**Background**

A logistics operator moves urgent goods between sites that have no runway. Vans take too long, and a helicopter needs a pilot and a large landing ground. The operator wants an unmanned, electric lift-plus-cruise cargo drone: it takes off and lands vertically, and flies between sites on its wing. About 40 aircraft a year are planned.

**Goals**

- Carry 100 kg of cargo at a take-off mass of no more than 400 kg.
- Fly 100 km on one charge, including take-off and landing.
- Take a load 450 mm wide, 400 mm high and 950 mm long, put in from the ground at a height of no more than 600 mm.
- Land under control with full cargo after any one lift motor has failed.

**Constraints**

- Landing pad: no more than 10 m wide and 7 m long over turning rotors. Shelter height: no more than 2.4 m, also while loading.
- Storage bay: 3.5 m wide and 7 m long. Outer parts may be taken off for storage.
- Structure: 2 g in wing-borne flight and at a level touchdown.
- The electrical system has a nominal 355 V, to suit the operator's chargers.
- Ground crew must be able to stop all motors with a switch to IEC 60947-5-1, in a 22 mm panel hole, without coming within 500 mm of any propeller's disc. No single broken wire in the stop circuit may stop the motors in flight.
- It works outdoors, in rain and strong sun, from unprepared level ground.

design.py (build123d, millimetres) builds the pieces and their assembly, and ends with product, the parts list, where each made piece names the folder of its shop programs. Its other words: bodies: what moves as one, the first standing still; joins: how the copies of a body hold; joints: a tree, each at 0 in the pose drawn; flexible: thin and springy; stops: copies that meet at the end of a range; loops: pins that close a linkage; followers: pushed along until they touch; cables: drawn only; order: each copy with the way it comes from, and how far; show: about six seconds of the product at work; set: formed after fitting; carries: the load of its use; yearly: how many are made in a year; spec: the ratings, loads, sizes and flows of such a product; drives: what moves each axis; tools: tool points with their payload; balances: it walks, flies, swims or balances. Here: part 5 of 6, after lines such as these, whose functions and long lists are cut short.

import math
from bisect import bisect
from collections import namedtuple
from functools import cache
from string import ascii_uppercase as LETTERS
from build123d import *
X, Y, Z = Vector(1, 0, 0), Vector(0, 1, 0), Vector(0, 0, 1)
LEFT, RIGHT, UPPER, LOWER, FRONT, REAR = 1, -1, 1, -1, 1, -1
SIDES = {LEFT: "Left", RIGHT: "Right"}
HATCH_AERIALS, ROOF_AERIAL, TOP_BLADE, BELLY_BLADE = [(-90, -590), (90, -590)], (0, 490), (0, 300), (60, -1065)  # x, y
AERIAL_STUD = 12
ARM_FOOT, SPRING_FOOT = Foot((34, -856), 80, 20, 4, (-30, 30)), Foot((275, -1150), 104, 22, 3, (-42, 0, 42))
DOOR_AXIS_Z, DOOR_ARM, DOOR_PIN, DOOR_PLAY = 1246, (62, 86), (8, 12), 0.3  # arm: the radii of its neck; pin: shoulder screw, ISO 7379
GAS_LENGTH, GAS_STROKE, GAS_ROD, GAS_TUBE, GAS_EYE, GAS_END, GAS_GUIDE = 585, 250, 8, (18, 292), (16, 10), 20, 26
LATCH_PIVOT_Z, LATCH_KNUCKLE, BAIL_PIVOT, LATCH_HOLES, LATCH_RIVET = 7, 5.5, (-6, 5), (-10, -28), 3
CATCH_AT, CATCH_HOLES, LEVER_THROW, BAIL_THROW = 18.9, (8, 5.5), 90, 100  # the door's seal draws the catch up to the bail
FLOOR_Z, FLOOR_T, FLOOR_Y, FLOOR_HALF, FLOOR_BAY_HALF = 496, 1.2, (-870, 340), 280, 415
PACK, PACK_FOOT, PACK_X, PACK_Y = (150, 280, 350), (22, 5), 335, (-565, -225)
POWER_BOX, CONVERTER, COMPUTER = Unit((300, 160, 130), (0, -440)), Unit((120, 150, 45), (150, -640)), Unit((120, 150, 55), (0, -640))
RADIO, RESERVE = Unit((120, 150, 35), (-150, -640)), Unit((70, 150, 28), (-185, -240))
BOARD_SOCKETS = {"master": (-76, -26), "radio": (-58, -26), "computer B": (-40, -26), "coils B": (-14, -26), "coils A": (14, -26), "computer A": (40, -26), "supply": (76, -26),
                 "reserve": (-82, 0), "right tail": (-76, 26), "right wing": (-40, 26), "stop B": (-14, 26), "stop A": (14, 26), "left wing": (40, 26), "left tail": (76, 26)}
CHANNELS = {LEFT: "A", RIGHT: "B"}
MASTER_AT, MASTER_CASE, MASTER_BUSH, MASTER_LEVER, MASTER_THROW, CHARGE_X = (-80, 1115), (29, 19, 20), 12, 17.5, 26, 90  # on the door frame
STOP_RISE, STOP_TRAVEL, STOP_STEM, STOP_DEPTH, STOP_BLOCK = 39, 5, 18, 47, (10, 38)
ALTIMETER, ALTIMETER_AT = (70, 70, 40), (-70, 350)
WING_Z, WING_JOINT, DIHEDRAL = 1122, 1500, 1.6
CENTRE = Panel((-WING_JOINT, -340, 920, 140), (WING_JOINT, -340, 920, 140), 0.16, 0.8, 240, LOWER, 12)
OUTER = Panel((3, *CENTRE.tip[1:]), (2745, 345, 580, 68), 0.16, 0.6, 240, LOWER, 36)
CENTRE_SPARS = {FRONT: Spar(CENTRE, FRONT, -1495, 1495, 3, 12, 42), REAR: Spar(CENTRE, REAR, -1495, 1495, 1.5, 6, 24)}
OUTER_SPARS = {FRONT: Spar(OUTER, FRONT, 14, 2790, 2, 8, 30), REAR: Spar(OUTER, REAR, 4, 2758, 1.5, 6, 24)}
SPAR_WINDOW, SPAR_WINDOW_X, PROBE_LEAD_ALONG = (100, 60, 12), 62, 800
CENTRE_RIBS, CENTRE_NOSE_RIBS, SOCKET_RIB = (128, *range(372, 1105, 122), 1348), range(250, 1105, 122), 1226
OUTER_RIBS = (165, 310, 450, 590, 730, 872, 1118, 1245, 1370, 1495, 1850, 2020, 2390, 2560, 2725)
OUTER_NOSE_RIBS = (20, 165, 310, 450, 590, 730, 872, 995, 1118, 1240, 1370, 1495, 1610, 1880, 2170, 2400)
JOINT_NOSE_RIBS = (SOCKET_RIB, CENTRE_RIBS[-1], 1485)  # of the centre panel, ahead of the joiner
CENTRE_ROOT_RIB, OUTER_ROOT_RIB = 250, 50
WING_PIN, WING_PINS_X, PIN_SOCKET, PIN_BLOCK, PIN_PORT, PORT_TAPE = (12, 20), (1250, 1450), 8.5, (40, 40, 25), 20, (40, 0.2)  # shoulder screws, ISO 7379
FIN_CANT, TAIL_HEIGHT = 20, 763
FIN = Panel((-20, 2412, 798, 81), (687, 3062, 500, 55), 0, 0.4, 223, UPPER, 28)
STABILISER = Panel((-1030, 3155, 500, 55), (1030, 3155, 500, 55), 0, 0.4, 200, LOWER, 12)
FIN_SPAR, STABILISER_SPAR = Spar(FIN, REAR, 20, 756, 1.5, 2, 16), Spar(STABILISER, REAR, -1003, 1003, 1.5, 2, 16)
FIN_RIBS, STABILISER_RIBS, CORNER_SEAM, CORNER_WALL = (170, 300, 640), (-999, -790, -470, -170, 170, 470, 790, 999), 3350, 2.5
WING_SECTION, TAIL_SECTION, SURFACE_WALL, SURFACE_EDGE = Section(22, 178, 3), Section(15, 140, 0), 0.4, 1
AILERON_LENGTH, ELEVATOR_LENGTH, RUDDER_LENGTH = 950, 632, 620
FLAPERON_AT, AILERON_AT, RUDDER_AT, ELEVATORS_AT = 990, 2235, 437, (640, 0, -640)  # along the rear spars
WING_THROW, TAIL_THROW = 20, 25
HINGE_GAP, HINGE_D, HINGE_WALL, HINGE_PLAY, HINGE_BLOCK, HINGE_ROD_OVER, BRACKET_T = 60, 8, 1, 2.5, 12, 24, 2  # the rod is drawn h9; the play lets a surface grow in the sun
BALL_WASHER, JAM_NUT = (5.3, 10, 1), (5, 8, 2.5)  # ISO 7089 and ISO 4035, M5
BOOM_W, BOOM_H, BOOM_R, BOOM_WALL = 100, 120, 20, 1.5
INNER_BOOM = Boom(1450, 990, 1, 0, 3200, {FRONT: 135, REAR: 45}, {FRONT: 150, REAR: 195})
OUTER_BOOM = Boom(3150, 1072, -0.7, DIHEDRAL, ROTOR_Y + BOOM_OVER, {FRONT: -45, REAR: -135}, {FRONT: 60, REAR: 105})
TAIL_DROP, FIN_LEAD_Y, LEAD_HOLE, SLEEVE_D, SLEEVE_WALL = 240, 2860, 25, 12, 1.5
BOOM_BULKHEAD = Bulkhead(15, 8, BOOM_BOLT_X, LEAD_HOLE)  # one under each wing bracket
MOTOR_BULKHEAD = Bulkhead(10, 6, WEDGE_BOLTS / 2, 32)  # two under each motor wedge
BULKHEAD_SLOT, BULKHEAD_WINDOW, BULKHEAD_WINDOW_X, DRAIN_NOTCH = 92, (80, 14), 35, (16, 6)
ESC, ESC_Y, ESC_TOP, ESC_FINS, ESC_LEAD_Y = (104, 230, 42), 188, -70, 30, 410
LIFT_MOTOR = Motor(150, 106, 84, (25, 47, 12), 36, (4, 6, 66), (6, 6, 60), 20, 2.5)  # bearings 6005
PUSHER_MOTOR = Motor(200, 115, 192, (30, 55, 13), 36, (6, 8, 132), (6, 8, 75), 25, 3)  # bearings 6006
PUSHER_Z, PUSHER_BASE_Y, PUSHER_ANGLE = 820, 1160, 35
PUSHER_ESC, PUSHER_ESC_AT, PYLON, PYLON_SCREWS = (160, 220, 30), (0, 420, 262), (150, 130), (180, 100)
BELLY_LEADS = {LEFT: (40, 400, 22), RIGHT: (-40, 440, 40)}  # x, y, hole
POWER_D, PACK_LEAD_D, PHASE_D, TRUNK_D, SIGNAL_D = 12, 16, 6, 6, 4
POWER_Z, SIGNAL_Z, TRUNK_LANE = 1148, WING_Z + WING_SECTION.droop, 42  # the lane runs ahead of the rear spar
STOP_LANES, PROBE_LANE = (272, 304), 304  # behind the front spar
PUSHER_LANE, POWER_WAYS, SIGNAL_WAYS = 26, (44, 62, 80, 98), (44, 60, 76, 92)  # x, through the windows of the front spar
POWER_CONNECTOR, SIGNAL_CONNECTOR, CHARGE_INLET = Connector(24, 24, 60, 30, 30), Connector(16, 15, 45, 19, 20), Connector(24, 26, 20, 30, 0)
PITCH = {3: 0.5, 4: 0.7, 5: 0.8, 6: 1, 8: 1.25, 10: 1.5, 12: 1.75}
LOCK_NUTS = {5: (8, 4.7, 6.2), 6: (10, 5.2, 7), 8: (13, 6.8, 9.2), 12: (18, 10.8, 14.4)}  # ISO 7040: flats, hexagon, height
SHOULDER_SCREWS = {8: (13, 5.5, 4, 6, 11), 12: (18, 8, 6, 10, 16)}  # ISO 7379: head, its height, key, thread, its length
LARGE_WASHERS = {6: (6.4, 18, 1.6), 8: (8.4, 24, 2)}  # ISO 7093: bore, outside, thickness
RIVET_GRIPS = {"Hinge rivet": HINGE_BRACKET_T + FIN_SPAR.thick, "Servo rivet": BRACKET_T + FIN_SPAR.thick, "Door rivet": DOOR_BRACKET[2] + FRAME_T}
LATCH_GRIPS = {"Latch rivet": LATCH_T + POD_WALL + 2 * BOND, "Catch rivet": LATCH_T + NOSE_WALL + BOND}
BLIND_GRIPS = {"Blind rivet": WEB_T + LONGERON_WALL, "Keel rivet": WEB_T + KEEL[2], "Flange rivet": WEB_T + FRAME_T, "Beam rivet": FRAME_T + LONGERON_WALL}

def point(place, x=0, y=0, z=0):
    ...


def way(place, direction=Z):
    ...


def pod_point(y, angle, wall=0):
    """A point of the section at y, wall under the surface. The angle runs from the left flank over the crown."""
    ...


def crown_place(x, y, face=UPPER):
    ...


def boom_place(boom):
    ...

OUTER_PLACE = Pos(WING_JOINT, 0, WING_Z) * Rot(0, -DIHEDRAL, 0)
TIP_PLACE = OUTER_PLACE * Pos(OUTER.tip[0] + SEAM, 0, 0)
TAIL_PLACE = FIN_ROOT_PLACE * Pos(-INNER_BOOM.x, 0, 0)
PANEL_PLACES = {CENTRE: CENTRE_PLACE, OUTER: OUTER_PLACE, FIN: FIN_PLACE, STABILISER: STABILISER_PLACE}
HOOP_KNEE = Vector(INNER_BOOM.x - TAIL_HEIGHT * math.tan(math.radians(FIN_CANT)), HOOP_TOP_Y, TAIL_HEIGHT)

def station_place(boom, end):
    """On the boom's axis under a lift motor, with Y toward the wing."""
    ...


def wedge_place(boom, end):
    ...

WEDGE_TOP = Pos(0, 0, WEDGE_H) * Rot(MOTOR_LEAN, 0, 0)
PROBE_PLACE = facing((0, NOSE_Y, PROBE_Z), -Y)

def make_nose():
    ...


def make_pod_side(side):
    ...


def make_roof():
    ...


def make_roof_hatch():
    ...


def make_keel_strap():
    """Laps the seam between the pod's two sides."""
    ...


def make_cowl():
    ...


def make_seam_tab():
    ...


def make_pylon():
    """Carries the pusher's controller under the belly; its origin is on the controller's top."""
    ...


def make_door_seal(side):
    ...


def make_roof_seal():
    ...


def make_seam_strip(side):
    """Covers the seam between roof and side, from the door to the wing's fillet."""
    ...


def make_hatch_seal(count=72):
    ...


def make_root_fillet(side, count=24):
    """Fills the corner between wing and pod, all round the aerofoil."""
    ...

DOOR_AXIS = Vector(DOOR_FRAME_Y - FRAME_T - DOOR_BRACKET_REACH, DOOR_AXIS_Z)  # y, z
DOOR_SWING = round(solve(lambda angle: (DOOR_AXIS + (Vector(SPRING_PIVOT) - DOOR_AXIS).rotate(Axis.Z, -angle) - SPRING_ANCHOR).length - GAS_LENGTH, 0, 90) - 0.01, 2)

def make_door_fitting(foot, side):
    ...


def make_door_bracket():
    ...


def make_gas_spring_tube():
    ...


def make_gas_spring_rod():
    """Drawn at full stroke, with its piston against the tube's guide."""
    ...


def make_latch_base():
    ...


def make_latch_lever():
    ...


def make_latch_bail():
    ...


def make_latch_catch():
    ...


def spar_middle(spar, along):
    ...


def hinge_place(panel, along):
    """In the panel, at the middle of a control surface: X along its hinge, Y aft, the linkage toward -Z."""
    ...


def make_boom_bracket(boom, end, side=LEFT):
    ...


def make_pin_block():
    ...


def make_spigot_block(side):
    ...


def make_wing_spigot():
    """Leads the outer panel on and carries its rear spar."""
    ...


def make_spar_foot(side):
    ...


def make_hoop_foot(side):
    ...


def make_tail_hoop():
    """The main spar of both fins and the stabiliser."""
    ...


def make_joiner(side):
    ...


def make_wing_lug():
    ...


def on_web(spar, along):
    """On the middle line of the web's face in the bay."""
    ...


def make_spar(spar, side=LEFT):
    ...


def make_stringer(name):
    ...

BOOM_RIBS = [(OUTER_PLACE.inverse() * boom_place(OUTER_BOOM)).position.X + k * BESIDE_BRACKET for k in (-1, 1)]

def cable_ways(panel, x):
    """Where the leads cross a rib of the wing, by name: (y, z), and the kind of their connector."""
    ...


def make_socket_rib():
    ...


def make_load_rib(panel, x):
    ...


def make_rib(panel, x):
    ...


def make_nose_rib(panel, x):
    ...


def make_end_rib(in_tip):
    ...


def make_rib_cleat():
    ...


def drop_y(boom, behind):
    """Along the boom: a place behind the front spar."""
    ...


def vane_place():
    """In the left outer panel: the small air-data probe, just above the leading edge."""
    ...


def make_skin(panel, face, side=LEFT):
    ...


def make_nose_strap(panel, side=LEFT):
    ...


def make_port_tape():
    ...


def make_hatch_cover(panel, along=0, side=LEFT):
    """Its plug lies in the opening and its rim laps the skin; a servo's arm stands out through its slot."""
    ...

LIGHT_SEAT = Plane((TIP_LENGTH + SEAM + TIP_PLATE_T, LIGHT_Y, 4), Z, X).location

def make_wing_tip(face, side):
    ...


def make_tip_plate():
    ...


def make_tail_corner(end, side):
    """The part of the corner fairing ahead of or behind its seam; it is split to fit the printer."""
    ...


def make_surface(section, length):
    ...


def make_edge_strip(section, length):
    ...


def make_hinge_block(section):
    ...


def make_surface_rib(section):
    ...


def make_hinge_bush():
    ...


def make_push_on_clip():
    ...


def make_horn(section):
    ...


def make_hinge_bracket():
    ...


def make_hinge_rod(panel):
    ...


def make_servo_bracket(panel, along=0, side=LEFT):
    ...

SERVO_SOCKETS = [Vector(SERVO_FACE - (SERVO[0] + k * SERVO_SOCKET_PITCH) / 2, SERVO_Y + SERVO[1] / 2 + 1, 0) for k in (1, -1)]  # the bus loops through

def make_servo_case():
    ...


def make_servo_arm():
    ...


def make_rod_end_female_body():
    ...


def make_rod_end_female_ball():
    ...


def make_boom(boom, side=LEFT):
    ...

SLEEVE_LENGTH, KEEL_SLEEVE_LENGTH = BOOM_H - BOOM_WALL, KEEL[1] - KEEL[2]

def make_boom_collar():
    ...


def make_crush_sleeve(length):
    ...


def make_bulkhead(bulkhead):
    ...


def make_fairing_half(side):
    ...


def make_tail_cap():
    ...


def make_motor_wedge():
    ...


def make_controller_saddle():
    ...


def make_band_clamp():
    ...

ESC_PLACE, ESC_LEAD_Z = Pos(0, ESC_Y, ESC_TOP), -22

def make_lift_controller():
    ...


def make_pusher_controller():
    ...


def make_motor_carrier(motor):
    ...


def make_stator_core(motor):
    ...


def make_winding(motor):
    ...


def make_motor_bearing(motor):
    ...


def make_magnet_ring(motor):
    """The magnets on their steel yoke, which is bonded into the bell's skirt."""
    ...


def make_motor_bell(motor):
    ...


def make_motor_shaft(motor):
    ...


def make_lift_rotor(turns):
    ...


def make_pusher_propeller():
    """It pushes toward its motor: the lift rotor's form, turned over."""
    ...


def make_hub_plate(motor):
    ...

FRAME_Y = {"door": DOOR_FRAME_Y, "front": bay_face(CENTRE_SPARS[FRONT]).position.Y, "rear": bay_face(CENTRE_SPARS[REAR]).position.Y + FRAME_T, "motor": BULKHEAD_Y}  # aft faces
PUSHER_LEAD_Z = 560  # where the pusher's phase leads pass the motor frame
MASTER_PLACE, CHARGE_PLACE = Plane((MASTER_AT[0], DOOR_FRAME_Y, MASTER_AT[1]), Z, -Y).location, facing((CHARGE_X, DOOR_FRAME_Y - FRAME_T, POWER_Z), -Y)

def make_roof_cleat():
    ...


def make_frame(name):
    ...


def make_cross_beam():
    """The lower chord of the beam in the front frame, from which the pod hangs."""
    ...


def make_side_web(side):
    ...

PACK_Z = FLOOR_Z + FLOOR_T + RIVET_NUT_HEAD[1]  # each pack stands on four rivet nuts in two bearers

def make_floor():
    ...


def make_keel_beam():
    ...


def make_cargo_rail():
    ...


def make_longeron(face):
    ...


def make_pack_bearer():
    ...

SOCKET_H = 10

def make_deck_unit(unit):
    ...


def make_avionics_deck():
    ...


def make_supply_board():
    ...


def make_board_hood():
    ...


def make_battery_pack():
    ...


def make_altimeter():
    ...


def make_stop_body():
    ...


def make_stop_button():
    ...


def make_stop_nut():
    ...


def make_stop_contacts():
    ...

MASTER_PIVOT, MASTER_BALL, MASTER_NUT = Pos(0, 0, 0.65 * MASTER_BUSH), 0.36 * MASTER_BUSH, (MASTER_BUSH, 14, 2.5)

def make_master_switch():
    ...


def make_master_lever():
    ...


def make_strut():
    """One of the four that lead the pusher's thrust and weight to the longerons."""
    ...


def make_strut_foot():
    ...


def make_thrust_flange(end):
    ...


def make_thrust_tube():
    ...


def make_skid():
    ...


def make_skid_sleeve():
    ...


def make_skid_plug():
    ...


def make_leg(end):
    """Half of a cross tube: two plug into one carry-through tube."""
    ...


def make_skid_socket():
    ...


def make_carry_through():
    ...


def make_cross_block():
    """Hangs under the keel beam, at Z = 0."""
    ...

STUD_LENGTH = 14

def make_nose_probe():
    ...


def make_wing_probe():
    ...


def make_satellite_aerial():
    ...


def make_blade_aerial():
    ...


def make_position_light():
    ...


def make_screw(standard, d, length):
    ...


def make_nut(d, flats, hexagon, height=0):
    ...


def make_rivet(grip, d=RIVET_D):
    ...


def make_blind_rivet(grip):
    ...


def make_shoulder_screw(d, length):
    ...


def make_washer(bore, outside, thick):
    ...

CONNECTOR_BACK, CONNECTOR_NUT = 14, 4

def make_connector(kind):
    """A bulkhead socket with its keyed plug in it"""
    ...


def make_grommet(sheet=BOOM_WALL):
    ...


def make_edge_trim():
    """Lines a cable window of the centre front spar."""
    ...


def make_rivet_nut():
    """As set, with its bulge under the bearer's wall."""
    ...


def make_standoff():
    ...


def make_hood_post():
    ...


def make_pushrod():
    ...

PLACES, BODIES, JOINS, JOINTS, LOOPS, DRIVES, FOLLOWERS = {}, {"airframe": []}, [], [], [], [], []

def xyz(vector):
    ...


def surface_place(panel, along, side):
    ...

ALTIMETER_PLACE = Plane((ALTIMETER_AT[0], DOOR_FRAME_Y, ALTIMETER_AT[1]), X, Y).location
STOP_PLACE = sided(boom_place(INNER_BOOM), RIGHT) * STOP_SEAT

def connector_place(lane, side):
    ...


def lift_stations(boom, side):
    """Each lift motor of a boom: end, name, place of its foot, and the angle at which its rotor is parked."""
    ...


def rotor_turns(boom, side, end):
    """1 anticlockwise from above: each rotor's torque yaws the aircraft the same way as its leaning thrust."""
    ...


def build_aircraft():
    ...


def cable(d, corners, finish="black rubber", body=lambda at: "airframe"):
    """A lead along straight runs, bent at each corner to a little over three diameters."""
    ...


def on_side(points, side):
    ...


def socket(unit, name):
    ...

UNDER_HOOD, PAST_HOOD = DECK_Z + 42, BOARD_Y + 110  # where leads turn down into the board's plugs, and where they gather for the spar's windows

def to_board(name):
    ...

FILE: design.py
def through_connector(d, start, lane, side, onward, finish="black rubber"):
    """The two leads that meet at a connector of the socket rib; the first has come aft through the front spar."""
    place, kind = connector_place(lane, side), cable_ways(CENTRE, SOCKET_RIB)[lane][1]
    back, plug = point(place, z=-CONNECTOR_BACK), point(place, z=kind.length)
    return [cable(d, [*start, (start[-1].X, back.Y, back.Z), back], finish), cable(d, [plug, plug + side * X * 2 * d, *onward], finish)]


def power_cables():
    orange, cables = "#e8681a rubber", []
    for side in SIDES:
        for k, (boom, end) in enumerate(((INNER_BOOM, REAR), (INNER_BOOM, FRONT), (OUTER_BOOM, REAR), (OUTER_BOOM, FRONT)), 1):
            start, place, at = socket(POWER_BOX, k), boom_place(boom), station_place(boom, end)
            y, lane = drop_y(boom, boom.drops[end]), boom.drops[end]
            if boom is INNER_BOOM:
                wing = [point(place, 0, y, POWER_Z - boom.z)]
            else:
                ways = [point(OUTER_PLACE, x, *cable_ways(OUTER, x)[lane][0]) for x in (OUTER_ROOT_RIB, BOOM_RIBS[0])]
                wing = [Vector(WING_JOINT, FRAME_Y["front"] + lane, POWER_Z), ways[0], point(place, 0, y, (place.inverse() * Pos(ways[1])).position.Z)]
            run = [*wing, point(place, 0, y, 0), point(at, 0, ESC_LEAD_Y, 0), point(at, 0, ESC_LEAD_Y, ESC_TOP + ESC_LEAD_Z), point(at * ESC_PLACE, 0, ESC[1] / 2 + 4, ESC_LEAD_Z)]
            in_pod = [start, start + Y * (POWER_CONNECTOR.length + POWER_D), (POWER_WAYS[k - 1], PAST_HOOD, POWER_Z)]
            cables += through_connector(POWER_D, on_side(in_pod, side), lane, side, on_side(run, side))
            foot = at.inverse() * wedge_place(boom, end) * WEDGE_TOP
            for d, x, y, z in [(PHASE_D, 7 * n, -2, -3) for n in (-1, 0, 1)] + [(4, 0, 5, 4)]:  # three phases; Hall sensors and thermistor
                low, tilt = ESC_TOP + ESC_LEAD_Z + z, way(foot)
                top = foot.position.Z - (tilt.X * x + tilt.Y * y) / tilt.Z
                cables.append(cable(d, on_side([point(at, x, ESC_Y - ESC[1] / 2 - 4, low), point(at, x, y, low), point(at, x, y, top)], side)))
        for y in PACK_Y:
            inlet, top = socket(POWER_BOX, (LEFT, y)), PACK_Z + PACK[2] + SOCKET_H
            run = [(PACK_X, y, top), (PACK_X, y, top + 40), (PACK_X, inlet.Y, top + 130), (PACK_X, inlet.Y, inlet.Z), inlet]
            cables.append(cable(PACK_LEAD_D, on_side(run, side), orange))
    start, end = socket(POWER_BOX, "converter"), socket(CONVERTER, "feed")
    cables.append(cable(8, [start, start - Y * 100, (end.X + 70, start.Y - 100, start.Z), end + X * 70, end], orange))
    cables.append(cable(POWER_D, [point(CHARGE_PLACE, z=-CONNECTOR_BACK), socket(POWER_BOX, "charge")], orange))

    (x, y, _), spar_z, plug = BELLY_LEADS[LEFT], WING_Z + spar_middle(CENTRE_SPARS[REAR], 0), PUSHER_ESC_AT[2] + 4
    start, lane = socket(POWER_BOX, 0), [(PUSHER_LANE, *at) for at in ((PAST_HOOD, POWER_Z), (100, POWER_Z), (250, spar_z), (y, spar_z), (y, 900))]
    cables.append(cable(PACK_LEAD_D, [start, start + Y * (POWER_CONNECTOR.length + PACK_LEAD_D), *lane, (x, y, 700), (x, y, plug)], orange))
    x, y, _ = BELLY_LEADS[RIGHT]
    for d, across, up in ((8, -5, -5), (8, 5, -5), (8, -5, 5), (4, 5, 5)):
        z = PUSHER_LEAD_Z + up
        last = PUSHER_Z - 80 + up * 0.9
        run = [(x + across, y - up, plug), (x + across, y - up, z), (x + across, 700, z), (x + across, 1050, last), (x + across, PUSHER_BASE_Y, last)]
        cables.append(cable(d, run, orange if d > 4 else "black rubber"))
    return cables


def from_board(name, x):
    """Up from a socket of the board, aft under the hood, and to its way through the front spar."""
    bend, start = to_board(name)
    return [start, bend, bend + Y * 50, Vector(x, PAST_HOOD + 30, SIGNAL_Z)]


def trunk_lane(panel, along):
    return point(PANEL_PLACES[panel] * hinge_place(panel, along), 0, -HINGE_GAP - TRUNK_LANE, 0)


def servo_sockets(panel, along, side, toward):
    """The ways from the lane into a servo's two sockets, in the order in which a lead that runs toward a direction meets them."""
    place = surface_place(panel, along, side)
    return sorted(([point(place, at.X, -HINGE_GAP - TRUNK_LANE, 0), point(place, *at)] for at in SERVO_SOCKETS), key=lambda run: run[0].dot(toward))


def down_inner_boom(k):
    """On the left: from the wing through the rear bulkhead, and along the outer wall through the windows of the rear motor's bulkheads."""
    boom, down, z = boom_place(INNER_BOOM), drop_y(INNER_BOOM, TAIL_DROP) + 6 * (k - 1), 22 + 7 * k
    return [point(boom, *at) for at in ((-60, down, SIGNAL_Z - INNER_BOOM.z - 3), (0, down, SIGNAL_Z - INNER_BOOM.z - 3), (0, down, z), (0, 500, z),
                                        (BULKHEAD_WINDOW_X, 900, z), (BULKHEAD_WINDOW_X, 2760, z))]


def trunk_cables():
    """Four lines, each looped from servo to servo."""
    cables, boom, light = [], boom_place(INNER_BOOM), TIP_PLACE * LIGHT_SEAT
    for side, hand in SIDES.items():
        flaperon, aileron = (servo_sockets(OUTER, along, side, side * X) for along in (FLAPERON_AT, AILERON_AT))
        cables += through_connector(TRUNK_D, from_board(f"{hand.lower()} wing", side * SIGNAL_WAYS[0]), "trunk", side, on_side([trunk_lane(OUTER, 0)], side) + flaperon[0])
        cables.append(cable(TRUNK_D, flaperon[1][::-1] + aileron[0]))
        cables.append(cable(SIGNAL_D, aileron[1][::-1] + on_side([trunk_lane(OUTER, 2800), point(light, z=-70), point(light, z=-10)], side)))

        run = down_inner_boom(0)
        run += [point(boom, 0, y, z) for y, z in ((2820, 22), (FIN_LEAD_Y, 22), (FIN_LEAD_Y, BOOM_H / 2 + 25))] + [trunk_lane(FIN, 150)]
        rudder = servo_sockets(FIN, RUDDER_AT, side, Z)
        outer, middle = (servo_sockets(STABILISER, along, LEFT, -side * X) for along in (side * ELEVATORS_AT[0], 0))
        cables += through_connector(TRUNK_D, from_board(f"{hand.lower()} tail", side * SIGNAL_WAYS[-1]), TAIL_DROP, side, on_side(run, side) + rudder[0])
        top, level = trunk_lane(FIN, 780), trunk_lane(STABILISER, 1040)
        knee = point(TAIL_PLACE, HOOP_KNEE.X - 36, (top.Y + level.Y) / 2 + 20, TAIL_HEIGHT - 33)
        cables.append(cable(TRUNK_D, rudder[1][::-1] + on_side([top, knee, level], side) + outer[0]))
        if side == LEFT:
            cables.append(cable(TRUNK_D, outer[1][::-1] + middle[0]))
    return cables


def stop_cables():
    """Each contact of the stop button has a lead of its own."""
    cables = []
    for k, (channel, lane) in enumerate(zip("BA", STOP_LANES), 1):
        terminal = point(STOP_PLACE, (k - 1.5) * STOP_BLOCK[0], -STOP_BLOCK[1] / 2, 8 - STOP_DEPTH)
        aft = way(STOP_PLACE, Y)
        run = on_side(down_inner_boom(k), RIGHT) + [terminal - aft * 90 + way(STOP_PLACE) * 27, terminal - aft * 30, terminal]
        cables += through_connector(SIGNAL_D, from_board(f"stop {channel}", -SIGNAL_WAYS[-1 - k]), lane, RIGHT, run, "red rubber")
    return cables


def deck_cables():
    cables, over = [], POWER_Z - 8

    def round_box(x, y, name):
        """Aft beside the distribution box, over the packs' leads, and in under the hood."""
        return [(x, y - 60, over), (x, y, UNDER_HOOD), (BOARD_SOCKETS[name][0], y, UNDER_HOOD), *to_board(name)]

    for side, channel in CHANNELS.items():
        start, end = socket(COMPUTER, f"box {channel}"), socket(POWER_BOX, f"computer {channel}")
        cables.append(cable(SIGNAL_D, [start, (start.X, start.Y, end.Z), end]))
        start, (bend, end) = socket(POWER_BOX, f"coils {channel}"), to_board(f"coils {channel}")
        cables.append(cable(SIGNAL_D, [start, (bend.X, bend.Y, start.Z), end]))
        start = socket(COMPUTER, f"board {channel}")
        cables.append(cable(TRUNK_D, [start, (start.X, start.Y, over), (side * 175, start.Y, over), *round_box(side * 175, -325, f"computer {channel}")]))
    start, (x, _) = socket(CONVERTER, "board"), BOARD_SOCKETS["supply"]
    cables.append(cable(TRUNK_D, [start, start + X * 50, (start.X + 50, -312, start.Z), (x, -312, UNDER_HOOD), *to_board("supply")], "red rubber"))
    start = socket(RESERVE, "board")
    cables.append(cable(TRUNK_D, [start, start + X * 12, (start.X + 27, start.Y, UNDER_HOOD), *to_board("reserve")], "red rubber"))
    start = point(MASTER_PLACE, z=-MASTER_CASE[2] - 8)
    cables.append(cable(TRUNK_D, [start, start + Y * 25, (-185, start.Y + 25, over), *round_box(-185, -312, "master")], "red rubber"))
    start, (x, _) = socket(RADIO, "board"), BOARD_SOCKETS["radio"]
    cables.append(cable(SIGNAL_D, [start, (start.X, -345, start.Z), (x, -345, start.Z), (x, -315, start.Z), (x, -290, UNDER_HOOD), *to_board("radio")]))
    start, end = socket(COMPUTER, "radio"), socket(RADIO, "computer")
    cables.append(cable(SIGNAL_D, [start, (start.X, start.Y, over + 10), (end.X, end.Y, over + 10), end]))
    return cables


def sensor_cables():
    start, end, z = point(PROBE_PLACE, z=-STUD_LENGTH), socket(COMPUTER, "pitot"), DOOR_AXIS_Z - DOOR_ARM[0]
    run = [start, start + Y * 40, *[pod_point(y, 90, 25) for y in (-1600, -1400, -1220)], (0, -880, z), (0, end.Y, z), end]
    cables = [cable(6, run, body=lambda at: "door" if at.Y < DOOR_AXIS.X else "airframe")]  # the hoses cross under the door's hinge

    start, probe, grommet = socket(COMPUTER, "probe"), OUTER_PLACE * vane_place(), on_web(OUTER_SPARS[FRONT], PROBE_LEAD_ALONG)
    in_pod = [start, (start.X, start.Y, 1190), (135, -330, 1190), (135, -200, SIGNAL_Z - 12), Vector(SIGNAL_WAYS[1], PAST_HOOD, SIGNAL_Z)]
    way_out = point(OUTER_PLACE, OUTER_ROOT_RIB, *cable_ways(OUTER, OUTER_ROOT_RIB)[PROBE_LANE][0])
    run = [(WING_JOINT, FRAME_Y["front"] + PROBE_LANE, SIGNAL_Z), way_out - X * 15, way_out + X * 30, point(grommet, z=50), point(grommet, z=-60), point(probe, z=-35), point(probe, z=-12)]
    cables += through_connector(SIGNAL_D, in_pod, PROBE_LANE, LEFT, run)

    ends = [socket(COMPUTER, f"{name} aerial") for name in ("right", "left", "rear")] + [socket(RADIO, "top blade")]
    for at, end in zip((*HATCH_AERIALS, ROOF_AERIAL, TOP_BLADE), ends):
        place = crown_place(*at)
        below = point(place, z=-STUD_LENGTH - 14)
        over_spar = [(end.X, FRAME_Y["front"], 1240), (end.X, end.Y, 1240)] if at[1] > 0 else [end + Z * 60]
        cables.append(cable(3, [point(place, z=-STUD_LENGTH), below, *over_spar, end]))
    beside = -FLOOR_HALF - 15
    belly, altimeter = crown_place(*BELLY_BLADE, LOWER), point(ALTIMETER_PLACE, -ALTIMETER[0] / 2, 0, ALTIMETER[2] / 2)
    end = socket(RADIO, "belly blade")
    cables.append(cable(3, [point(belly, z=-STUD_LENGTH), point(belly, z=-50), (beside - 40, -900, 420), (beside - 100, -760, 560), (beside - 100, -760, 940), (beside, end.Y, 980),
                            (beside, end.Y, end.Z + 25), end + Z * 25, end]))
    end = socket(COMPUTER, "altimeter")
    cables.append(cable(SIGNAL_D, [altimeter, altimeter - X * 100, (-FLOOR_BAY_HALF + 10, -690, 445), (-FLOOR_BAY_HALF - 16, -690, 490), (-FLOOR_BAY_HALF - 16, -690, 930),
                                   (beside, -700, end.Z + 45), end + Z * 45, end]))
    return cables


def flight():
    """Hover on the lift rotors, transition under the pusher and steering in cruise; after landing, the door is unlatched and raised."""
    bails = [follower["joint"] for follower in FOLLOWERS]
    rotors = {name: rotor_turns(boom, side, end) for side in SIDES for boom in (INNER_BOOM, OUTER_BOOM) for end, name, _, _ in lift_stations(boom, side)}
    spin = lambda turns: {name: 360 * turns * sign for name, sign in rotors.items()}

    def steer(share):
        wing = {f"{hand.lower()} {name} servo": side * share * WING_THROW for side, hand in SIDES.items() for name in ("aileron", "flaperon")}
        rudders = {f"{hand.lower()} rudder servo": side * share * TAIL_THROW for side, hand in SIDES.items()}
        return {**wing, **rudders, **{f"{name} elevator servo": share * TAIL_THROW for name in ("left", "middle", "right")}}

    return [{"move": spin(3), "seconds": 2, "steady": True}, {"move": {**spin(5), "pusher": -720}, "seconds": 1.5, "steady": True},
            {"move": {**steer(1), "pusher": -1200}, "seconds": 1, "steady": True}, {"move": {**steer(-1), "pusher": -1800}, "seconds": 1.2, "steady": True},
            {"move": {**steer(0), "pusher": -2160}, "seconds": 0.8, "steady": True},
            {"move": {bail.removesuffix(" bail"): LEVER_THROW for bail in bails}, "seconds": 0.4}, {"move": {bail: BAIL_THROW for bail in bails}, "seconds": 0.3},
            {"move": {"door": DOOR_SWING}, "seconds": 1.2}]


def copies(piece, shape):
    return [place * shape for place in PLACES[piece]]


ORDER = build_aircraft()

if __name__ == "__main__":
    assembly = Compound(children=[
        *copies("Nose", make_nose()),  # Nose
        *copies("Left door arm", make_door_fitting(ARM_FOOT, LEFT)),  # Left door arm
        *copies("Left spring lug", make_door_fitting(SPRING_FOOT, LEFT)),  # Left spring lug
        *copies("Right door arm", make_door_fitting(ARM_FOOT, RIGHT)),  # Right door arm
        *copies("Right spring lug", make_door_fitting(SPRING_FOOT, RIGHT)),  # Right spring lug
        *copies("Door bracket", make_door_bracket()),  # Door bracket
        *copies("Left pod side", make_pod_side(LEFT)),  # Left pod side
        *copies("Right pod side", make_pod_side(RIGHT)),  # Right pod side
        *copies("Keel strap", make_keel_strap()),  # Keel strap
        *copies("Roof", make_roof()),  # Roof
        *copies("Roof hatch", make_roof_hatch()),  # Roof hatch
        *copies("Roof cleat", make_roof_cleat()),  # Roof cleat
        *copies("Cowl", make_cowl()),  # Cowl
        *copies("Seam tab", make_seam_tab()),  # Seam tab
        *copies("Pylon", make_pylon()),  # Pylon
        *copies("Door frame", make_frame("door")),  # Door frame
        *copies("Front frame", make_frame("front")),  # Front frame
        *copies("Rear frame", make_frame("rear")),  # Rear frame
        *copies("Motor frame", make_frame("motor")),  # Motor frame
        *copies("Floor", make_floor()),  # Floor
        *copies("Keel beam", make_keel_beam()),  # Keel beam
        *copies("Cargo rail", make_cargo_rail()),  # Cargo rail
        *copies("Upper longeron", make_longeron(UPPER)),  # Upper longeron
        *copies("Lower longeron", make_longeron(LOWER)),  # Lower longeron
        *copies("Cross beam", make_cross_beam()),  # Cross beam
        *copies("Left side web", make_side_web(LEFT)),  # Left side web
        *copies("Right side web", make_side_web(RIGHT)),  # Right side web
        *copies("Avionics deck", make_avionics_deck()),  # Avionics deck

        *copies("Supply board", make_supply_board()),  # Supply board
        *copies("Board hood", make_board_hood()),  # Board hood
        *copies("Wing lug", make_wing_lug()),  # Wing lug
        *copies("Thrust tube", make_thrust_tube()),  # Thrust tube
        *copies("Front thrust flange", make_thrust_flange(FRONT)),  # Front thrust flange
        *copies("Rear thrust flange", make_thrust_flange(REAR)),  # Rear thrust flange
        *copies("Strut", make_strut()),  # Strut
        *copies("Strut foot", make_strut_foot()),  # Strut foot
        *copies("Pack bearer", make_pack_bearer()),  # Pack bearer
        *copies("Keel sleeve", make_crush_sleeve(KEEL_SLEEVE_LENGTH)),  # Keel sleeve
        *copies("Skid", make_skid()),  # Skid
        *copies("Skid socket", make_skid_socket()),  # Skid socket
        *copies("Skid sleeve", make_skid_sleeve()),  # Skid sleeve
        *copies("Front leg", make_leg(FRONT)),  # Front leg
        *copies("Rear leg", make_leg(REAR)),  # Rear leg
        *copies("Carry-through tube", make_carry_through()),  # Carry-through tube
        *copies("Cross block", make_cross_block()),  # Cross block
        *copies("Centre front spar", make_spar(CENTRE_SPARS[FRONT])),  # Centre front spar
        *copies("Centre rear spar", make_spar(CENTRE_SPARS[REAR])),  # Centre rear spar
        *copies("Centre rib", make_rib(CENTRE, 0)),  # Centre rib
        *copies("Centre nose rib", make_nose_rib(CENTRE, CENTRE_NOSE_RIBS[0])),  # Centre nose rib
        *copies("Joint nose rib", make_nose_rib(CENTRE, JOINT_NOSE_RIBS[0])),  # Joint nose rib
        *copies("Centre upper skin", make_skin(CENTRE, UPPER)),  # Centre upper skin
        *copies("Centre lower skin", make_skin(CENTRE, LOWER)),  # Centre lower skin
        *copies("Centre nose strap", make_nose_strap(CENTRE)),  # Centre nose strap
        *copies("Centre stringer", make_stringer("Centre stringer")),  # Centre stringer
        *copies("Centre nose stringer", make_stringer("Centre nose stringer")),  # Centre nose stringer
        *copies("Outer stringer", make_stringer("Outer stringer")),  # Outer stringer
        *copies("Inboard stringer", make_stringer("Inboard stringer")),  # Inboard stringer
        *copies("Outboard stringer", make_stringer("Outboard stringer")),  # Outboard stringer
        *copies("Inner front boom bracket", make_boom_bracket(INNER_BOOM, FRONT)),  # Inner front boom bracket
        *copies("Inner rear boom bracket", make_boom_bracket(INNER_BOOM, REAR)),  # Inner rear boom bracket
        *copies("Pin block", make_pin_block()),  # Pin block
        *copies("Wing spigot", make_wing_spigot()),  # Wing spigot
        *copies("Hand hole cover", make_hatch_cover(CENTRE)),  # Hand hole cover
        *copies("Centre load rib", make_load_rib(CENTRE, 0)),  # Centre load rib
        *copies("Socket rib", make_socket_rib()),  # Socket rib
        *copies("Outer root rib", make_load_rib(OUTER, OUTER_ROOT_RIB)),  # Outer root rib
        *copies("Boom rib A", make_load_rib(OUTER, BOOM_RIBS[0])),  # Boom rib A
        *copies("Boom rib B", make_load_rib(OUTER, BOOM_RIBS[1])),  # Boom rib B
        *copies("Outer rib A", make_rib(OUTER, OUTER_RIBS[0])),  # Outer rib A
        *copies("Outer rib B", make_rib(OUTER, OUTER_RIBS[1])),  # Outer rib B
        *copies("Outer rib C", make_rib(OUTER, OUTER_RIBS[2])),  # Outer rib C
        *copies("Outer rib D", make_rib(OUTER, OUTER_RIBS[3])),  # Outer rib D
        *copies("Outer rib E", make_rib(OUTER, OUTER_RIBS[4])),  # Outer rib E
        *copies("Outer rib F", make_rib(OUTER, OUTER_RIBS[5])),  # Outer rib F
        *copies("Outer rib G", make_rib(OUTER, OUTER_RIBS[6])),  # Outer rib G
        *copies("Outer rib H", make_rib(OUTER, OUTER_RIBS[7])),  # Outer rib H
        *copies("Outer rib I", make_rib(OUTER, OUTER_RIBS[8])),  # Outer rib I
        *copies("Outer rib J", make_rib(OUTER, OUTER_RIBS[9])),  # Outer rib J
        *copies("Outer rib K", make_rib(OUTER, OUTER_RIBS[10])),  # Outer rib K
        *copies("Outer rib L", make_rib(OUTER, OUTER_RIBS[11])),  # Outer rib L
        *copies("Outer rib M", make_rib(OUTER, OUTER_RIBS[12])),  # Outer rib M
        *copies("Outer rib N", make_rib(OUTER, OUTER_RIBS[13])),  # Outer rib N
        *copies("Outer rib O", make_rib(OUTER, OUTER_RIBS[14])),  # Outer rib O
        *copies("Outer nose rib A", make_nose_rib(OUTER, OUTER_NOSE_RIBS[0])),  # Outer nose rib A
        *copies("Outer nose rib B", make_nose_rib(OUTER, OUTER_NOSE_RIBS[1])),  # Outer nose rib B
        *copies("Outer nose rib C", make_nose_rib(OUTER, OUTER_NOSE_RIBS[2])),  # Outer nose rib C
        *copies("Outer nose rib D", make_nose_rib(OUTER, OUTER_NOSE_RIBS[3])),  # Outer nose rib D
        *copies("Outer nose rib E", make_nose_rib(OUTER, OUTER_NOSE_RIBS[4])),  # Outer nose rib E
        *copies("Outer nose rib F", make_nose_rib(OUTER, OUTER_NOSE_RIBS[5])),  # Outer nose rib F
        *copies("Outer nose rib G", make_nose_rib(OUTER, OUTER_NOSE_RIBS[6])),  # Outer nose rib G
        *copies("Outer nose rib H", make_nose_rib(OUTER, OUTER_NOSE_RIBS[7])),  # Outer nose rib H
        *copies("Outer nose rib I", make_nose_rib(OUTER, OUTER_NOSE_RIBS[8])),  # Outer nose rib I
        *copies("Outer nose rib J", make_nose_rib(OUTER, OUTER_NOSE_RIBS[9])),  # Outer nose rib J
        *copies("Outer nose rib K", make_nose_rib(OUTER, OUTER_NOSE_RIBS[10])),  # Outer nose rib K
        *copies("Outer nose rib L", make_nose_rib(OUTER, OUTER_NOSE_RIBS[11])),  # Outer nose rib L
        *copies("Outer nose rib M", make_nose_rib(OUTER, OUTER_NOSE_RIBS[12])),  # Outer nose rib M
        *copies("Outer nose rib N", make_nose_rib(OUTER, OUTER_NOSE_RIBS[13])),  # Outer nose rib N
        *copies("Outer nose rib O", make_nose_rib(OUTER, OUTER_NOSE_RIBS[14])),  # Outer nose rib O
        *copies("Outer nose rib P", make_nose_rib(OUTER, OUTER_NOSE_RIBS[15])),  # Outer nose rib P
        *copies("End rib", make_end_rib(False)),  # End rib
        *copies("Tip rib", make_end_rib(True)),  # Tip rib
        *copies("Left outer upper skin", make_skin(OUTER, UPPER, LEFT)),  # Left outer upper skin
        *copies("Left outer lower skin", make_skin(OUTER, LOWER, LEFT)),  # Left outer lower skin
        *copies("Left outer nose strap", make_nose_strap(OUTER, LEFT)),  # Left outer nose strap
        *copies("Left outer front spar", make_spar(OUTER_SPARS[FRONT], LEFT)),  # Left outer front spar
        *copies("Left front joiner", make_joiner(LEFT)),  # Left front joiner
        *copies("Left outer front boom bracket", make_boom_bracket(OUTER_BOOM, FRONT, LEFT)),  # Left outer front boom bracket
        *copies("Left front tail corner", make_tail_corner(FRONT, LEFT)),  # Left front tail corner
        *copies("Left outer rear spar", make_spar(OUTER_SPARS[REAR], LEFT)),  # Left outer rear spar
        *copies("Left spigot block", make_spigot_block(LEFT)),  # Left spigot block
        *copies("Left outer rear boom bracket", make_boom_bracket(OUTER_BOOM, REAR, LEFT)),  # Left outer rear boom bracket
        *copies("Left rear tail corner", make_tail_corner(REAR, LEFT)),  # Left rear tail corner
        *copies("Left upper wing tip", make_wing_tip(UPPER, LEFT)),  # Left upper wing tip
        *copies("Left lower wing tip", make_wing_tip(LOWER, LEFT)),  # Left lower wing tip
        *copies("Left fin inner skin", make_skin(FIN, UPPER, LEFT)),  # Left fin inner skin
        *copies("Left fin outer skin", make_skin(FIN, LOWER, LEFT)),  # Left fin outer skin
        *copies("Left fin spar", make_spar(FIN_SPAR, LEFT)),  # Left fin spar
        *copies("Left hoop foot", make_hoop_foot(LEFT)),  # Left hoop foot
        *copies("Left spar foot", make_spar_foot(LEFT)),  # Left spar foot
        *copies("Right outer upper skin", make_skin(OUTER, UPPER, RIGHT)),  # Right outer upper skin
        *copies("Right outer lower skin", make_skin(OUTER, LOWER, RIGHT)),  # Right outer lower skin
        *copies("Right outer nose strap", make_nose_strap(OUTER, RIGHT)),  # Right outer nose strap
        *copies("Right outer front spar", make_spar(OUTER_SPARS[FRONT], RIGHT)),  # Right outer front spar
        *copies("Right front joiner", make_joiner(RIGHT)),  # Right front joiner
        *copies("Right outer front boom bracket", make_boom_bracket(OUTER_BOOM, FRONT, RIGHT)),  # Right outer front boom bracket
        *copies("Right front tail corner", make_tail_corner(FRONT, RIGHT)),  # Right front tail corner
        *copies("Right outer rear spar", make_spar(OUTER_SPARS[REAR], RIGHT)),  # Right outer rear spar
        *copies("Right spigot block", make_spigot_block(RIGHT)),  # Right spigot block
        *copies("Right outer rear boom bracket", make_boom_bracket(OUTER_BOOM, REAR, RIGHT)),  # Right outer rear boom bracket
        *copies("Right rear tail corner", make_tail_corner(REAR, RIGHT)),  # Right rear tail corner
        *copies("Right upper wing tip", make_wing_tip(UPPER, RIGHT)),  # Right upper wing tip
        *copies("Right lower wing tip", make_wing_tip(LOWER, RIGHT)),  # Right lower wing tip
        *copies("Right fin inner skin", make_skin(FIN, UPPER, RIGHT)),  # Right fin inner skin
        *copies("Right fin outer skin", make_skin(FIN, LOWER, RIGHT)),  # Right fin outer skin
        *copies("Right fin spar", make_spar(FIN_SPAR, RIGHT)),  # Right fin spar
        *copies("Right hoop foot", make_hoop_foot(RIGHT)),  # Right hoop foot
        *copies("Right spar foot", make_spar_foot(RIGHT)),  # Right spar foot
        *copies("Tip plate", make_tip_plate()),  # Tip plate
        *copies("Tail hoop", make_tail_hoop()),  # Tail hoop
        *copies("Fin rib A", make_rib(FIN, FIN_RIBS[0])),  # Fin rib A
        *copies("Fin rib B", make_rib(FIN, FIN_RIBS[1])),  # Fin rib B
        *copies("Fin rib C", make_rib(FIN, FIN_RIBS[2])),  # Fin rib C
        *copies("Rib cleat", make_rib_cleat()),  # Rib cleat
        *copies("Stabiliser rib", make_rib(STABILISER, 0)),  # Stabiliser rib
        *copies("Stabiliser spar", make_spar(STABILISER_SPAR)),  # Stabiliser spar
        *copies("Stabiliser upper skin", make_skin(STABILISER, UPPER)),  # Stabiliser upper skin
        *copies("Stabiliser lower skin", make_skin(STABILISER, LOWER)),  # Stabiliser lower skin
        *copies("Stabiliser nose strap", make_nose_strap(STABILISER)),  # Stabiliser nose strap
        *copies("Fin nose strap", make_nose_strap(FIN)),  # Fin nose strap
        *copies("Aileron", make_surface(WING_SECTION, AILERON_LENGTH)),  # Aileron
        *copies("Aileron edge strip", make_edge_strip(WING_SECTION, AILERON_LENGTH)),  # Aileron edge strip
        *copies("Aileron hinge rod", make_hinge_rod(OUTER)),  # Aileron hinge rod
        *copies("Elevator", make_surface(TAIL_SECTION, ELEVATOR_LENGTH)),  # Elevator
        *copies("Elevator edge strip", make_edge_strip(TAIL_SECTION, ELEVATOR_LENGTH)),  # Elevator edge strip
        *copies("Elevator hinge rod", make_hinge_rod(STABILISER)),  # Elevator hinge rod
        *copies("Rudder", make_surface(TAIL_SECTION, RUDDER_LENGTH)),  # Rudder
        *copies("Rudder edge strip", make_edge_strip(TAIL_SECTION, RUDDER_LENGTH)),  # Rudder edge strip
        *copies("Rudder hinge rod", make_hinge_rod(FIN)),  # Rudder hinge rod
        *copies("Wing hinge block", make_hinge_block(WING_SECTION)),  # Wing hinge block
        *copies("Wing surface rib", make_surface_rib(WING_SECTION)),  # Wing surface rib
        *copies("Wing horn", make_horn(WING_SECTION)),  # Wing horn
        *copies("Tail hinge block", make_hinge_block(TAIL_SECTION)),  # Tail hinge block
        *copies("Tail surface rib", make_surface_rib(TAIL_SECTION)),  # Tail surface rib
        *copies("Tail horn", make_horn(TAIL_SECTION)),  # Tail horn
        *copies("Hinge bracket", make_hinge_bracket()),  # Hinge bracket
        *copies("Left flaperon servo bracket", make_servo_bracket(OUTER, FLAPERON_AT, LEFT)),  # Left flaperon servo bracket
        *copies("Left flaperon servo cover", make_hatch_cover(OUTER, FLAPERON_AT, LEFT)),  # Left flaperon servo cover
        *copies("Left aileron servo bracket", make_servo_bracket(OUTER, AILERON_AT, LEFT)),  # Left aileron servo bracket
        *copies("Left aileron servo cover", make_hatch_cover(OUTER, AILERON_AT, LEFT)),  # Left aileron servo cover
        *copies("Left rudder servo bracket", make_servo_bracket(FIN, RUDDER_AT, LEFT)),  # Left rudder servo bracket
        *copies("Left rudder servo cover", make_hatch_cover(FIN, RUDDER_AT, LEFT)),  # Left rudder servo cover
        *copies("Right flaperon servo bracket", make_servo_bracket(OUTER, FLAPERON_AT, RIGHT)),  # Right flaperon servo bracket
        *copies("Right flaperon servo cover", make_hatch_cover(OUTER, FLAPERON_AT, RIGHT)),  # Right flaperon servo cover
        *copies("Right aileron servo bracket", make_servo_bracket(OUTER, AILERON_AT, RIGHT)),  # Right aileron servo bracket
        *copies("Right aileron servo cover", make_hatch_cover(OUTER, AILERON_AT, RIGHT)),  # Right aileron servo cover
        *copies("Right rudder servo bracket", make_servo_bracket(FIN, RUDDER_AT, RIGHT)),  # Right rudder servo bracket
        *copies("Right rudder servo cover", make_hatch_cover(FIN, RUDDER_AT, RIGHT)),  # Right rudder servo cover
        *copies("Elevator servo bracket", make_servo_bracket(STABILISER, 0, LEFT)),  # Elevator servo bracket
        *copies("Elevator servo cover", make_hatch_cover(STABILISER, 0, LEFT)),  # Elevator servo cover
        *copies("Left inner boom", make_boom(INNER_BOOM, LEFT)),  # Left inner boom
        *copies("Right inner boom", make_boom(INNER_BOOM, RIGHT)),  # Right inner boom
        *copies("Outer boom", make_boom(OUTER_BOOM)),  # Outer boom
        *copies("Boom collar", make_boom_collar()),  # Boom collar
        *copies("Crush sleeve", make_crush_sleeve(SLEEVE_LENGTH)),  # Crush sleeve
        *copies("Boom bulkhead", make_bulkhead(BOOM_BULKHEAD)),  # Boom bulkhead
        *copies("Motor bulkhead", make_bulkhead(MOTOR_BULKHEAD)),  # Motor bulkhead
        *copies("Left fairing half", make_fairing_half(LEFT)),  # Left fairing half
        *copies("Right fairing half", make_fairing_half(RIGHT)),  # Right fairing half
        *copies("Tail cap", make_tail_cap()),  # Tail cap
        *copies("Motor wedge", make_motor_wedge()),  # Motor wedge
        *copies("Controller saddle", make_controller_saddle()),  # Controller saddle
        *copies("Rotor hub plate", make_hub_plate(LIFT_MOTOR)),  # Rotor hub plate
        *copies("Pusher hub plate", make_hub_plate(PUSHER_MOTOR)),  # Pusher hub plate
        *copies("Lift motor carrier", make_motor_carrier(LIFT_MOTOR)),  # Lift motor carrier
        *copies("Lift motor core", make_stator_core(LIFT_MOTOR)),  # Lift motor core
        *copies("Lift motor winding", make_winding(LIFT_MOTOR)),  # Lift motor winding
        *copies("Lift motor bearing", make_motor_bearing(LIFT_MOTOR)),  # Lift motor bearing
        *copies("Lift motor bell", make_motor_bell(LIFT_MOTOR)),  # Lift motor bell
        *copies("Lift motor magnets", make_magnet_ring(LIFT_MOTOR)),  # Lift motor magnets
        *copies("Lift motor shaft", make_motor_shaft(LIFT_MOTOR)),  # Lift motor shaft
        *copies("Pusher motor carrier", make_motor_carrier(PUSHER_MOTOR)),  # Pusher motor carrier
        *copies("Pusher motor core", make_stator_core(PUSHER_MOTOR)),  # Pusher motor core
        *copies("Pusher motor winding", make_winding(PUSHER_MOTOR)),  # Pusher motor winding
        *copies("Pusher motor bearing", make_motor_bearing(PUSHER_MOTOR)),  # Pusher motor bearing
        *copies("Pusher motor bell", make_motor_bell(PUSHER_MOTOR)),  # Pusher motor bell
        *copies("Pusher motor magnets", make_magnet_ring(PUSHER_MOTOR)),  # Pusher motor magnets
        *copies("Pusher motor shaft", make_motor_shaft(PUSHER_MOTOR)),  # Pusher motor shaft
        *copies("Anticlockwise rotor", make_lift_rotor(1)),  # Anticlockwise rotor
        *copies("Clockwise rotor", make_lift_rotor(-1)),  # Clockwise rotor
        *copies("Pusher propeller", make_pusher_propeller()),  # Pusher propeller
        *copies("Lift controller", make_lift_controller()),  # Lift controller
        *copies("Pusher controller", make_pusher_controller()),  # Pusher controller
        *copies("Band clamp", make_band_clamp()),  # Band clamp
        *copies("Hinge bush", make_hinge_bush()),  # Hinge bush
        *copies("Push-on clip", make_push_on_clip()),  # Push-on clip
        *copies("Edge trim", make_edge_trim()),  # Edge trim
        *copies("Hatch seal", make_hatch_seal()),  # Hatch seal
        *copies("Roof door seal", make_roof_seal()),  # Roof door seal
        *copies("Left door seal", make_door_seal(LEFT)),  # Left door seal
        *copies("Left seam strip", make_seam_strip(LEFT)),  # Left seam strip
        *copies("Left root fillet", make_root_fillet(LEFT)),  # Left root fillet
        *copies("Right door seal", make_door_seal(RIGHT)),  # Right door seal
        *copies("Right seam strip", make_seam_strip(RIGHT)),  # Right seam strip
        *copies("Right root fillet", make_root_fillet(RIGHT)),  # Right root fillet
        *copies("Thin nut M5", make_nut(*JAM_NUT)),  # Thin nut M5
        *copies("Skid plug", make_skid_plug()),  # Skid plug
        *copies("Servo case", make_servo_case()),  # Servo case
        *copies("Servo arm", make_servo_arm()),  # Servo arm
        *copies("Rod end", make_rod_end_female_body()),  # Rod end
        *copies("Rod end ball", make_rod_end_female_ball()),  # Rod end ball
        *copies("Pushrod", make_pushrod()),  # Pushrod
        *copies("Battery pack", make_battery_pack()),  # Battery pack
        *copies("Power distribution box", make_deck_unit(POWER_BOX)),  # Power distribution box
        *copies("Converter", make_deck_unit(CONVERTER)),  # Converter
        *copies("Flight computer", make_deck_unit(COMPUTER)),  # Flight computer
        *copies("Data link", make_deck_unit(RADIO)),  # Data link
        *copies("Reserve battery", make_deck_unit(RESERVE)),  # Reserve battery
        *copies("Altimeter", make_altimeter()),  # Altimeter
        *copies("Power connector", make_connector(POWER_CONNECTOR)),  # Power connector
        *copies("Power connector nut", make_nut(POWER_CONNECTOR.thread, POWER_CONNECTOR.flats, CONNECTOR_NUT)),  # Power connector nut
        *copies("Signal connector", make_connector(SIGNAL_CONNECTOR)),  # Signal connector
        *copies("Signal connector nut", make_nut(SIGNAL_CONNECTOR.thread, SIGNAL_CONNECTOR.flats, CONNECTOR_NUT)),  # Signal connector nut
        *copies("Stop switch", make_stop_body()),  # Stop switch
        *copies("Stop button", make_stop_button()),  # Stop button
        *copies("Stop switch nut", make_stop_nut()),  # Stop switch nut
        *copies("Stop contacts", make_stop_contacts()),  # Stop contacts
        *copies("Latch base", make_latch_base()),  # Latch base
        *copies("Latch lever", make_latch_lever()),  # Latch lever
        *copies("Latch bail", make_latch_bail()),  # Latch bail
        *copies("Latch catch", make_latch_catch()),  # Latch catch
        *copies("Gas spring tube", make_gas_spring_tube()),  # Gas spring tube
        *copies("Gas spring rod", make_gas_spring_rod()),  # Gas spring rod
        *copies("Master switch", make_master_switch()),  # Master switch
        *copies("Master switch lever", make_master_lever()),  # Master switch lever
        *copies("Master switch nut", make_nut(*MASTER_NUT)),  # Master switch nut
        *copies("Charge inlet", make_connector(CHARGE_INLET)),  # Charge inlet
        *copies("Charge inlet nut", make_nut(CHARGE_INLET.thread, CHARGE_INLET.flats, CONNECTOR_NUT)),  # Charge inlet nut
        *copies("Nose probe", make_nose_probe()),  # Nose probe
        *copies("Wing probe", make_wing_probe()),  # Wing probe
        *copies("Satellite aerial", make_satellite_aerial()),  # Satellite aerial
        *copies("Blade aerial", make_blade_aerial()),  # Blade aerial
        *copies("Left position light", make_position_light()),  # Left position light
        *copies("Right position light", make_position_light()),  # Right position light
        *copies("Lock nut M5", make_nut(5, *LOCK_NUTS[5])),  # Lock nut M5
        *copies("Lock nut M6", make_nut(6, *LOCK_NUTS[6])),  # Lock nut M6
        *copies("Lock nut M8", make_nut(8, *LOCK_NUTS[8])),  # Lock nut M8
        *copies("Lock nut M12", make_nut(12, *LOCK_NUTS[12])),  # Lock nut M12
        *copies("Thin nut M8", make_nut(8, 13, 4)),  # Thin nut M8
        *copies("Thin nut M12", make_nut(12, 18, 6)),  # Thin nut M12
        *copies("Hinge rivet", make_rivet(RIVET_GRIPS["Hinge rivet"])),  # Hinge rivet
        *copies("Servo rivet", make_rivet(RIVET_GRIPS["Servo rivet"])),  # Servo rivet
        *copies("Door rivet", make_rivet(RIVET_GRIPS["Door rivet"])),  # Door rivet
        *copies("Catch rivet", make_rivet(LATCH_GRIPS["Catch rivet"], LATCH_RIVET)),  # Catch rivet
        *copies("Latch rivet", make_rivet(LATCH_GRIPS["Latch rivet"], LATCH_RIVET)),  # Latch rivet
        *copies("Blind rivet", make_blind_rivet(BLIND_GRIPS["Blind rivet"])),  # Blind rivet
        *copies("Beam rivet", make_blind_rivet(BLIND_GRIPS["Beam rivet"])),  # Beam rivet
        *copies("Flange rivet", make_blind_rivet(BLIND_GRIPS["Flange rivet"])),  # Flange rivet
        *copies("Keel rivet", make_blind_rivet(BLIND_GRIPS["Keel rivet"])),  # Keel rivet
        *copies("Washer M5", make_washer(*BALL_WASHER)),  # Washer M5
        *copies("Large washer M6", make_washer(*LARGE_WASHERS[6])),  # Large washer M6
        *copies("Large washer M8", make_washer(*LARGE_WASHERS[8])),  # Large washer M8
        *copies("Grommet", make_grommet()),  # Grommet
        *copies("Spar grommet", make_grommet(OUTER_SPARS[FRONT].thick)),  # Spar grommet
        *copies("Port tape", make_port_tape()),  # Port tape
        *copies("Standoff", make_standoff()),  # Standoff
        *copies("Hood post", make_hood_post()),  # Hood post
        *copies("Rivet nut", make_rivet_nut()),  # Rivet nut
        *copies("Wing pin", make_shoulder_screw(*WING_PIN)),  # Wing pin
        *copies("Door pin", make_shoulder_screw(*DOOR_PIN)),  # Door pin
        *copies("Sunk screw M8x80", make_screw("ISO10642", 8, 80)),  # Sunk screw M8x80
        *copies("Cap screw M3x8", make_screw("ISO4762", 3, 8)),  # Cap screw M3x8
        *copies("Cap screw M4x8", make_screw("ISO4762", 4, 8)),  # Cap screw M4x8
        *copies("Cap screw M4x10", make_screw("ISO4762", 4, 10)),  # Cap screw M4x10
        *copies("Cap screw M5x12", make_screw("ISO4762", 5, 12)),  # Cap screw M5x12
        *copies("Cap screw M5x16", make_screw("ISO4762", 5, 16)),  # Cap screw M5x16
        *copies("Cap screw M5x20", make_screw("ISO4762", 5, 20)),  # Cap screw M5x20
        *copies("Cap screw M6x20", make_screw("ISO4762", 6, 20)),  # Cap screw M6x20
        *copies("Cap screw M6x25", make_screw("ISO4762", 6, 25)),  # Cap screw M6x25
        *copies("Cap screw M6x40", make_screw("ISO4762", 6, 40)),  # Cap screw M6x40
        *copies("Cap screw M6x45", make_screw("ISO4762", 6, 45)),  # Cap screw M6x45
        *copies("Cap screw M6x50", make_screw("ISO4762", 6, 50)),  # Cap screw M6x50
        *copies("Cap screw M6x140", make_screw("ISO4762", 6, 140)),  # Cap screw M6x140
        *copies("Cap screw M8x12", make_screw("ISO4762", 8, 12)),  # Cap screw M8x12
        *copies("Cap screw M8x16", make_screw("ISO4762", 8, 16)),  # Cap screw M8x16
        *copies("Cap screw M8x20", make_screw("ISO4762", 8, 20)),  # Cap screw M8x20
        *copies("Cap screw M8x35", make_screw("ISO4762", 8, 35)),  # Cap screw M8x35
        *copies("Cap screw M8x40", make_screw("ISO4762", 8, 40)),  # Cap screw M8x40
        *copies("Cap screw M8x55", make_screw("ISO4762", 8, 55)),  # Cap screw M8x55
        *copies("Cap screw M8x60", make_screw("ISO4762", 8, 60)),  # Cap screw M8x60
        *copies("Cap screw M8x120", make_screw("ISO4762", 8, 120)),  # Cap screw M8x120
        *copies("Cap screw M8x140", make_screw("ISO4762", 8, 140)),  # Cap screw M8x140
        *copies("Cap screw M12x30", make_screw("ISO4762", 12, 30)),  # Cap screw M12x30
        *copies("Button screw M4x8", make_screw("ISO7380", 4, 8)),  # Button screw M4x8
        *copies("Button screw M4x10", make_screw("ISO7380", 4, 10)),  # Button screw M4x10
        *copies("Button screw M5x20", make_screw("ISO7380", 5, 20)),  # Button screw M5x20
    ])


# ======== The product

ASA, PA12, PLYWOOD, AL5052, AL6061, AL7075 = "ASA", "PA12", "plywood", "aluminium 5052-H32", "aluminium 6061-T6", "aluminium 7075-T6"
WHITE, BLACK, GREY, PRIMER, SILVER, DARK, NYLON = "white paint", "#1d1e24 paint", "#b4bec6 paint", "dark grey paint", "aluminium", "black aluminium", "black plastic"
LIFT_MOTOR_NAME = "brushless outrunner motor 150 x 106, 400 V, 9 kW, 16 kW peak, with Hall sensors and thermistor"
PUSHER_MOTOR_NAME = "brushless outrunner motor 200 x 115, 400 V, 19 kW, 32 kW peak, with Hall sensors and thermistor"
SERVO_NAME = "brushless servo actuator 28 V 40 W, looped CAN with switched terminator, steel gears 300:1, 10 N m, 20 N m peak"
STOP_NAME = "latching mushroom stop switch D22, head 40, unlocked by key, two break contacts, IP66"
ROD_END_NAME = "female rod end M5, right-hand, bore 5, 5.3 kN"
LATCH_NAME = "toggle latch 60 x 20, wire bail, zinc steel, 500 N"
GAS_SPRING_NAME = f"gas spring with eyes 8/18, stroke {GAS_STROKE}, length {GAS_LENGTH}, 250 N"
MASTER_NAME = "toggle switch M12, on-off, DPST, 20 A 28 V"
POWER_BOX_NAME = "power distribution unit 400 V 500 A with two main contactors in parallel, charge contactor, precharge, insulation monitor, eleven fuses and CAN repeater"
CHARGE_INLET_NAME = "charge socket with cap, touch-safe, 2 x 60 A 600 V with CAN and interlock, IP67"
POWER_CONNECTOR_NAME = "push-pull bulkhead connector, socket and plug, touch-safe, 2 x 60 A 600 V and a screened pair, IP67"
SIGNAL_CONNECTOR_NAME = "push-pull bulkhead connector, socket and plug, 5 poles, 8 A, IP67"


def made(name, material, finish):
    return {name: {"folder": name.lower().replace(" ", "_").replace("-", "_"), "material": material, "finish": finish}}


def bought(name, material, finish, grams, threads=()):
    return {"bought": name, "material": material, "finish": finish, "grams": grams, **({"threads": threads} if threads else {})}


def tapped(bores):
    return [{"male": False, "d": b.d, "pitch": PITCH[b.d], "from": xyz(b.at), "to": xyz(b.at + b.along * b.depth)} for b in bores]


def stud(d, pitch, length):
    return [{"male": True, "d": d, "pitch": pitch, "from": [0, 0, 0], "to": [0, 0, -length]}]


def nut_thread(d, pitch, height):
    return [{"male": False, "d": d, "pitch": pitch, "from": [0, 0, 0], "to": [0, 0, height]}]


def shoulder_screw(d, length, grams):
    thread, reach = SHOULDER_SCREWS[d][3:]
    threads = [{"male": True, "d": thread, "pitch": PITCH[thread], "from": [0, 0, -length - 2 * PITCH[thread]], "to": [0, 0, -length - reach]}]
    return bought(f"socket shoulder screw ISO 7379, shoulder {d} h8 x {length}, thread M{thread}, class 12.9", "alloy steel", "blackened steel", grams, threads)


AERIAL_THREAD = stud(AERIAL_STUD, PITCH[AERIAL_STUD], STUD_LENGTH)

product = {
    "name": "FP-981C lift-plus-cruise cargo drone",
    "yearly": 40,
    "pieces": {
        **made("Nose", ASA, BLACK),
        **made("Left door arm", AL5052, SILVER),
        **made("Left spring lug", AL5052, SILVER),
        **made("Right door arm", AL5052, SILVER),
        **made("Right spring lug", AL5052, SILVER),
        **made("Door bracket", AL5052, SILVER),
        **made("Left pod side", AL5052, WHITE),
        **made("Right pod side", AL5052, WHITE),
        **made("Keel strap", AL5052, SILVER),
        **made("Roof", AL5052, WHITE),
        **made("Roof hatch", AL5052, WHITE),
        **made("Roof cleat", AL6061, SILVER),
        **made("Cowl", AL5052, WHITE),
        **made("Seam tab", AL6061, SILVER),
        **made("Pylon", PA12, NYLON),
        **made("Door frame", AL6061, SILVER),
        **made("Front frame", AL6061, SILVER),
        **made("Rear frame", AL6061, SILVER),
        **made("Motor frame", AL6061, SILVER),
        **made("Floor", AL5052, SILVER),
        **made("Keel beam", AL6061, SILVER),
        **made("Cargo rail", AL6061, SILVER),
        **made("Upper longeron", AL6061, SILVER),
        **made("Lower longeron", AL6061, SILVER),
        **made("Cross beam", AL6061, SILVER),
        **made("Left side web", AL5052, SILVER),
        **made("Right side web", AL5052, SILVER),
        **made("Avionics deck", AL5052, SILVER),
        **made("Supply board", "FR4", "green plastic"),
        **made("Board hood", AL5052, SILVER),
        **made("Wing lug", AL7075, SILVER),
        **made("Thrust tube", AL6061, SILVER),
        **made("Front thrust flange", AL6061, SILVER),
        **made("Rear thrust flange", AL6061, SILVER),
        **made("Strut", AL6061, SILVER),
        **made("Strut foot", AL6061, SILVER),
        **made("Pack bearer", AL6061, SILVER),
        **made("Keel sleeve", AL6061, SILVER),
        **made("Skid", AL7075, GREY),
        **made("Skid socket", AL6061, GREY),
        **made("Skid sleeve", AL6061, GREY),
        **made("Front leg", AL6061, GREY),
        **made("Rear leg", "alloy steel 42CrMo4", GREY),
        **made("Carry-through tube", AL7075, SILVER),
        **made("Cross block", AL6061, SILVER),
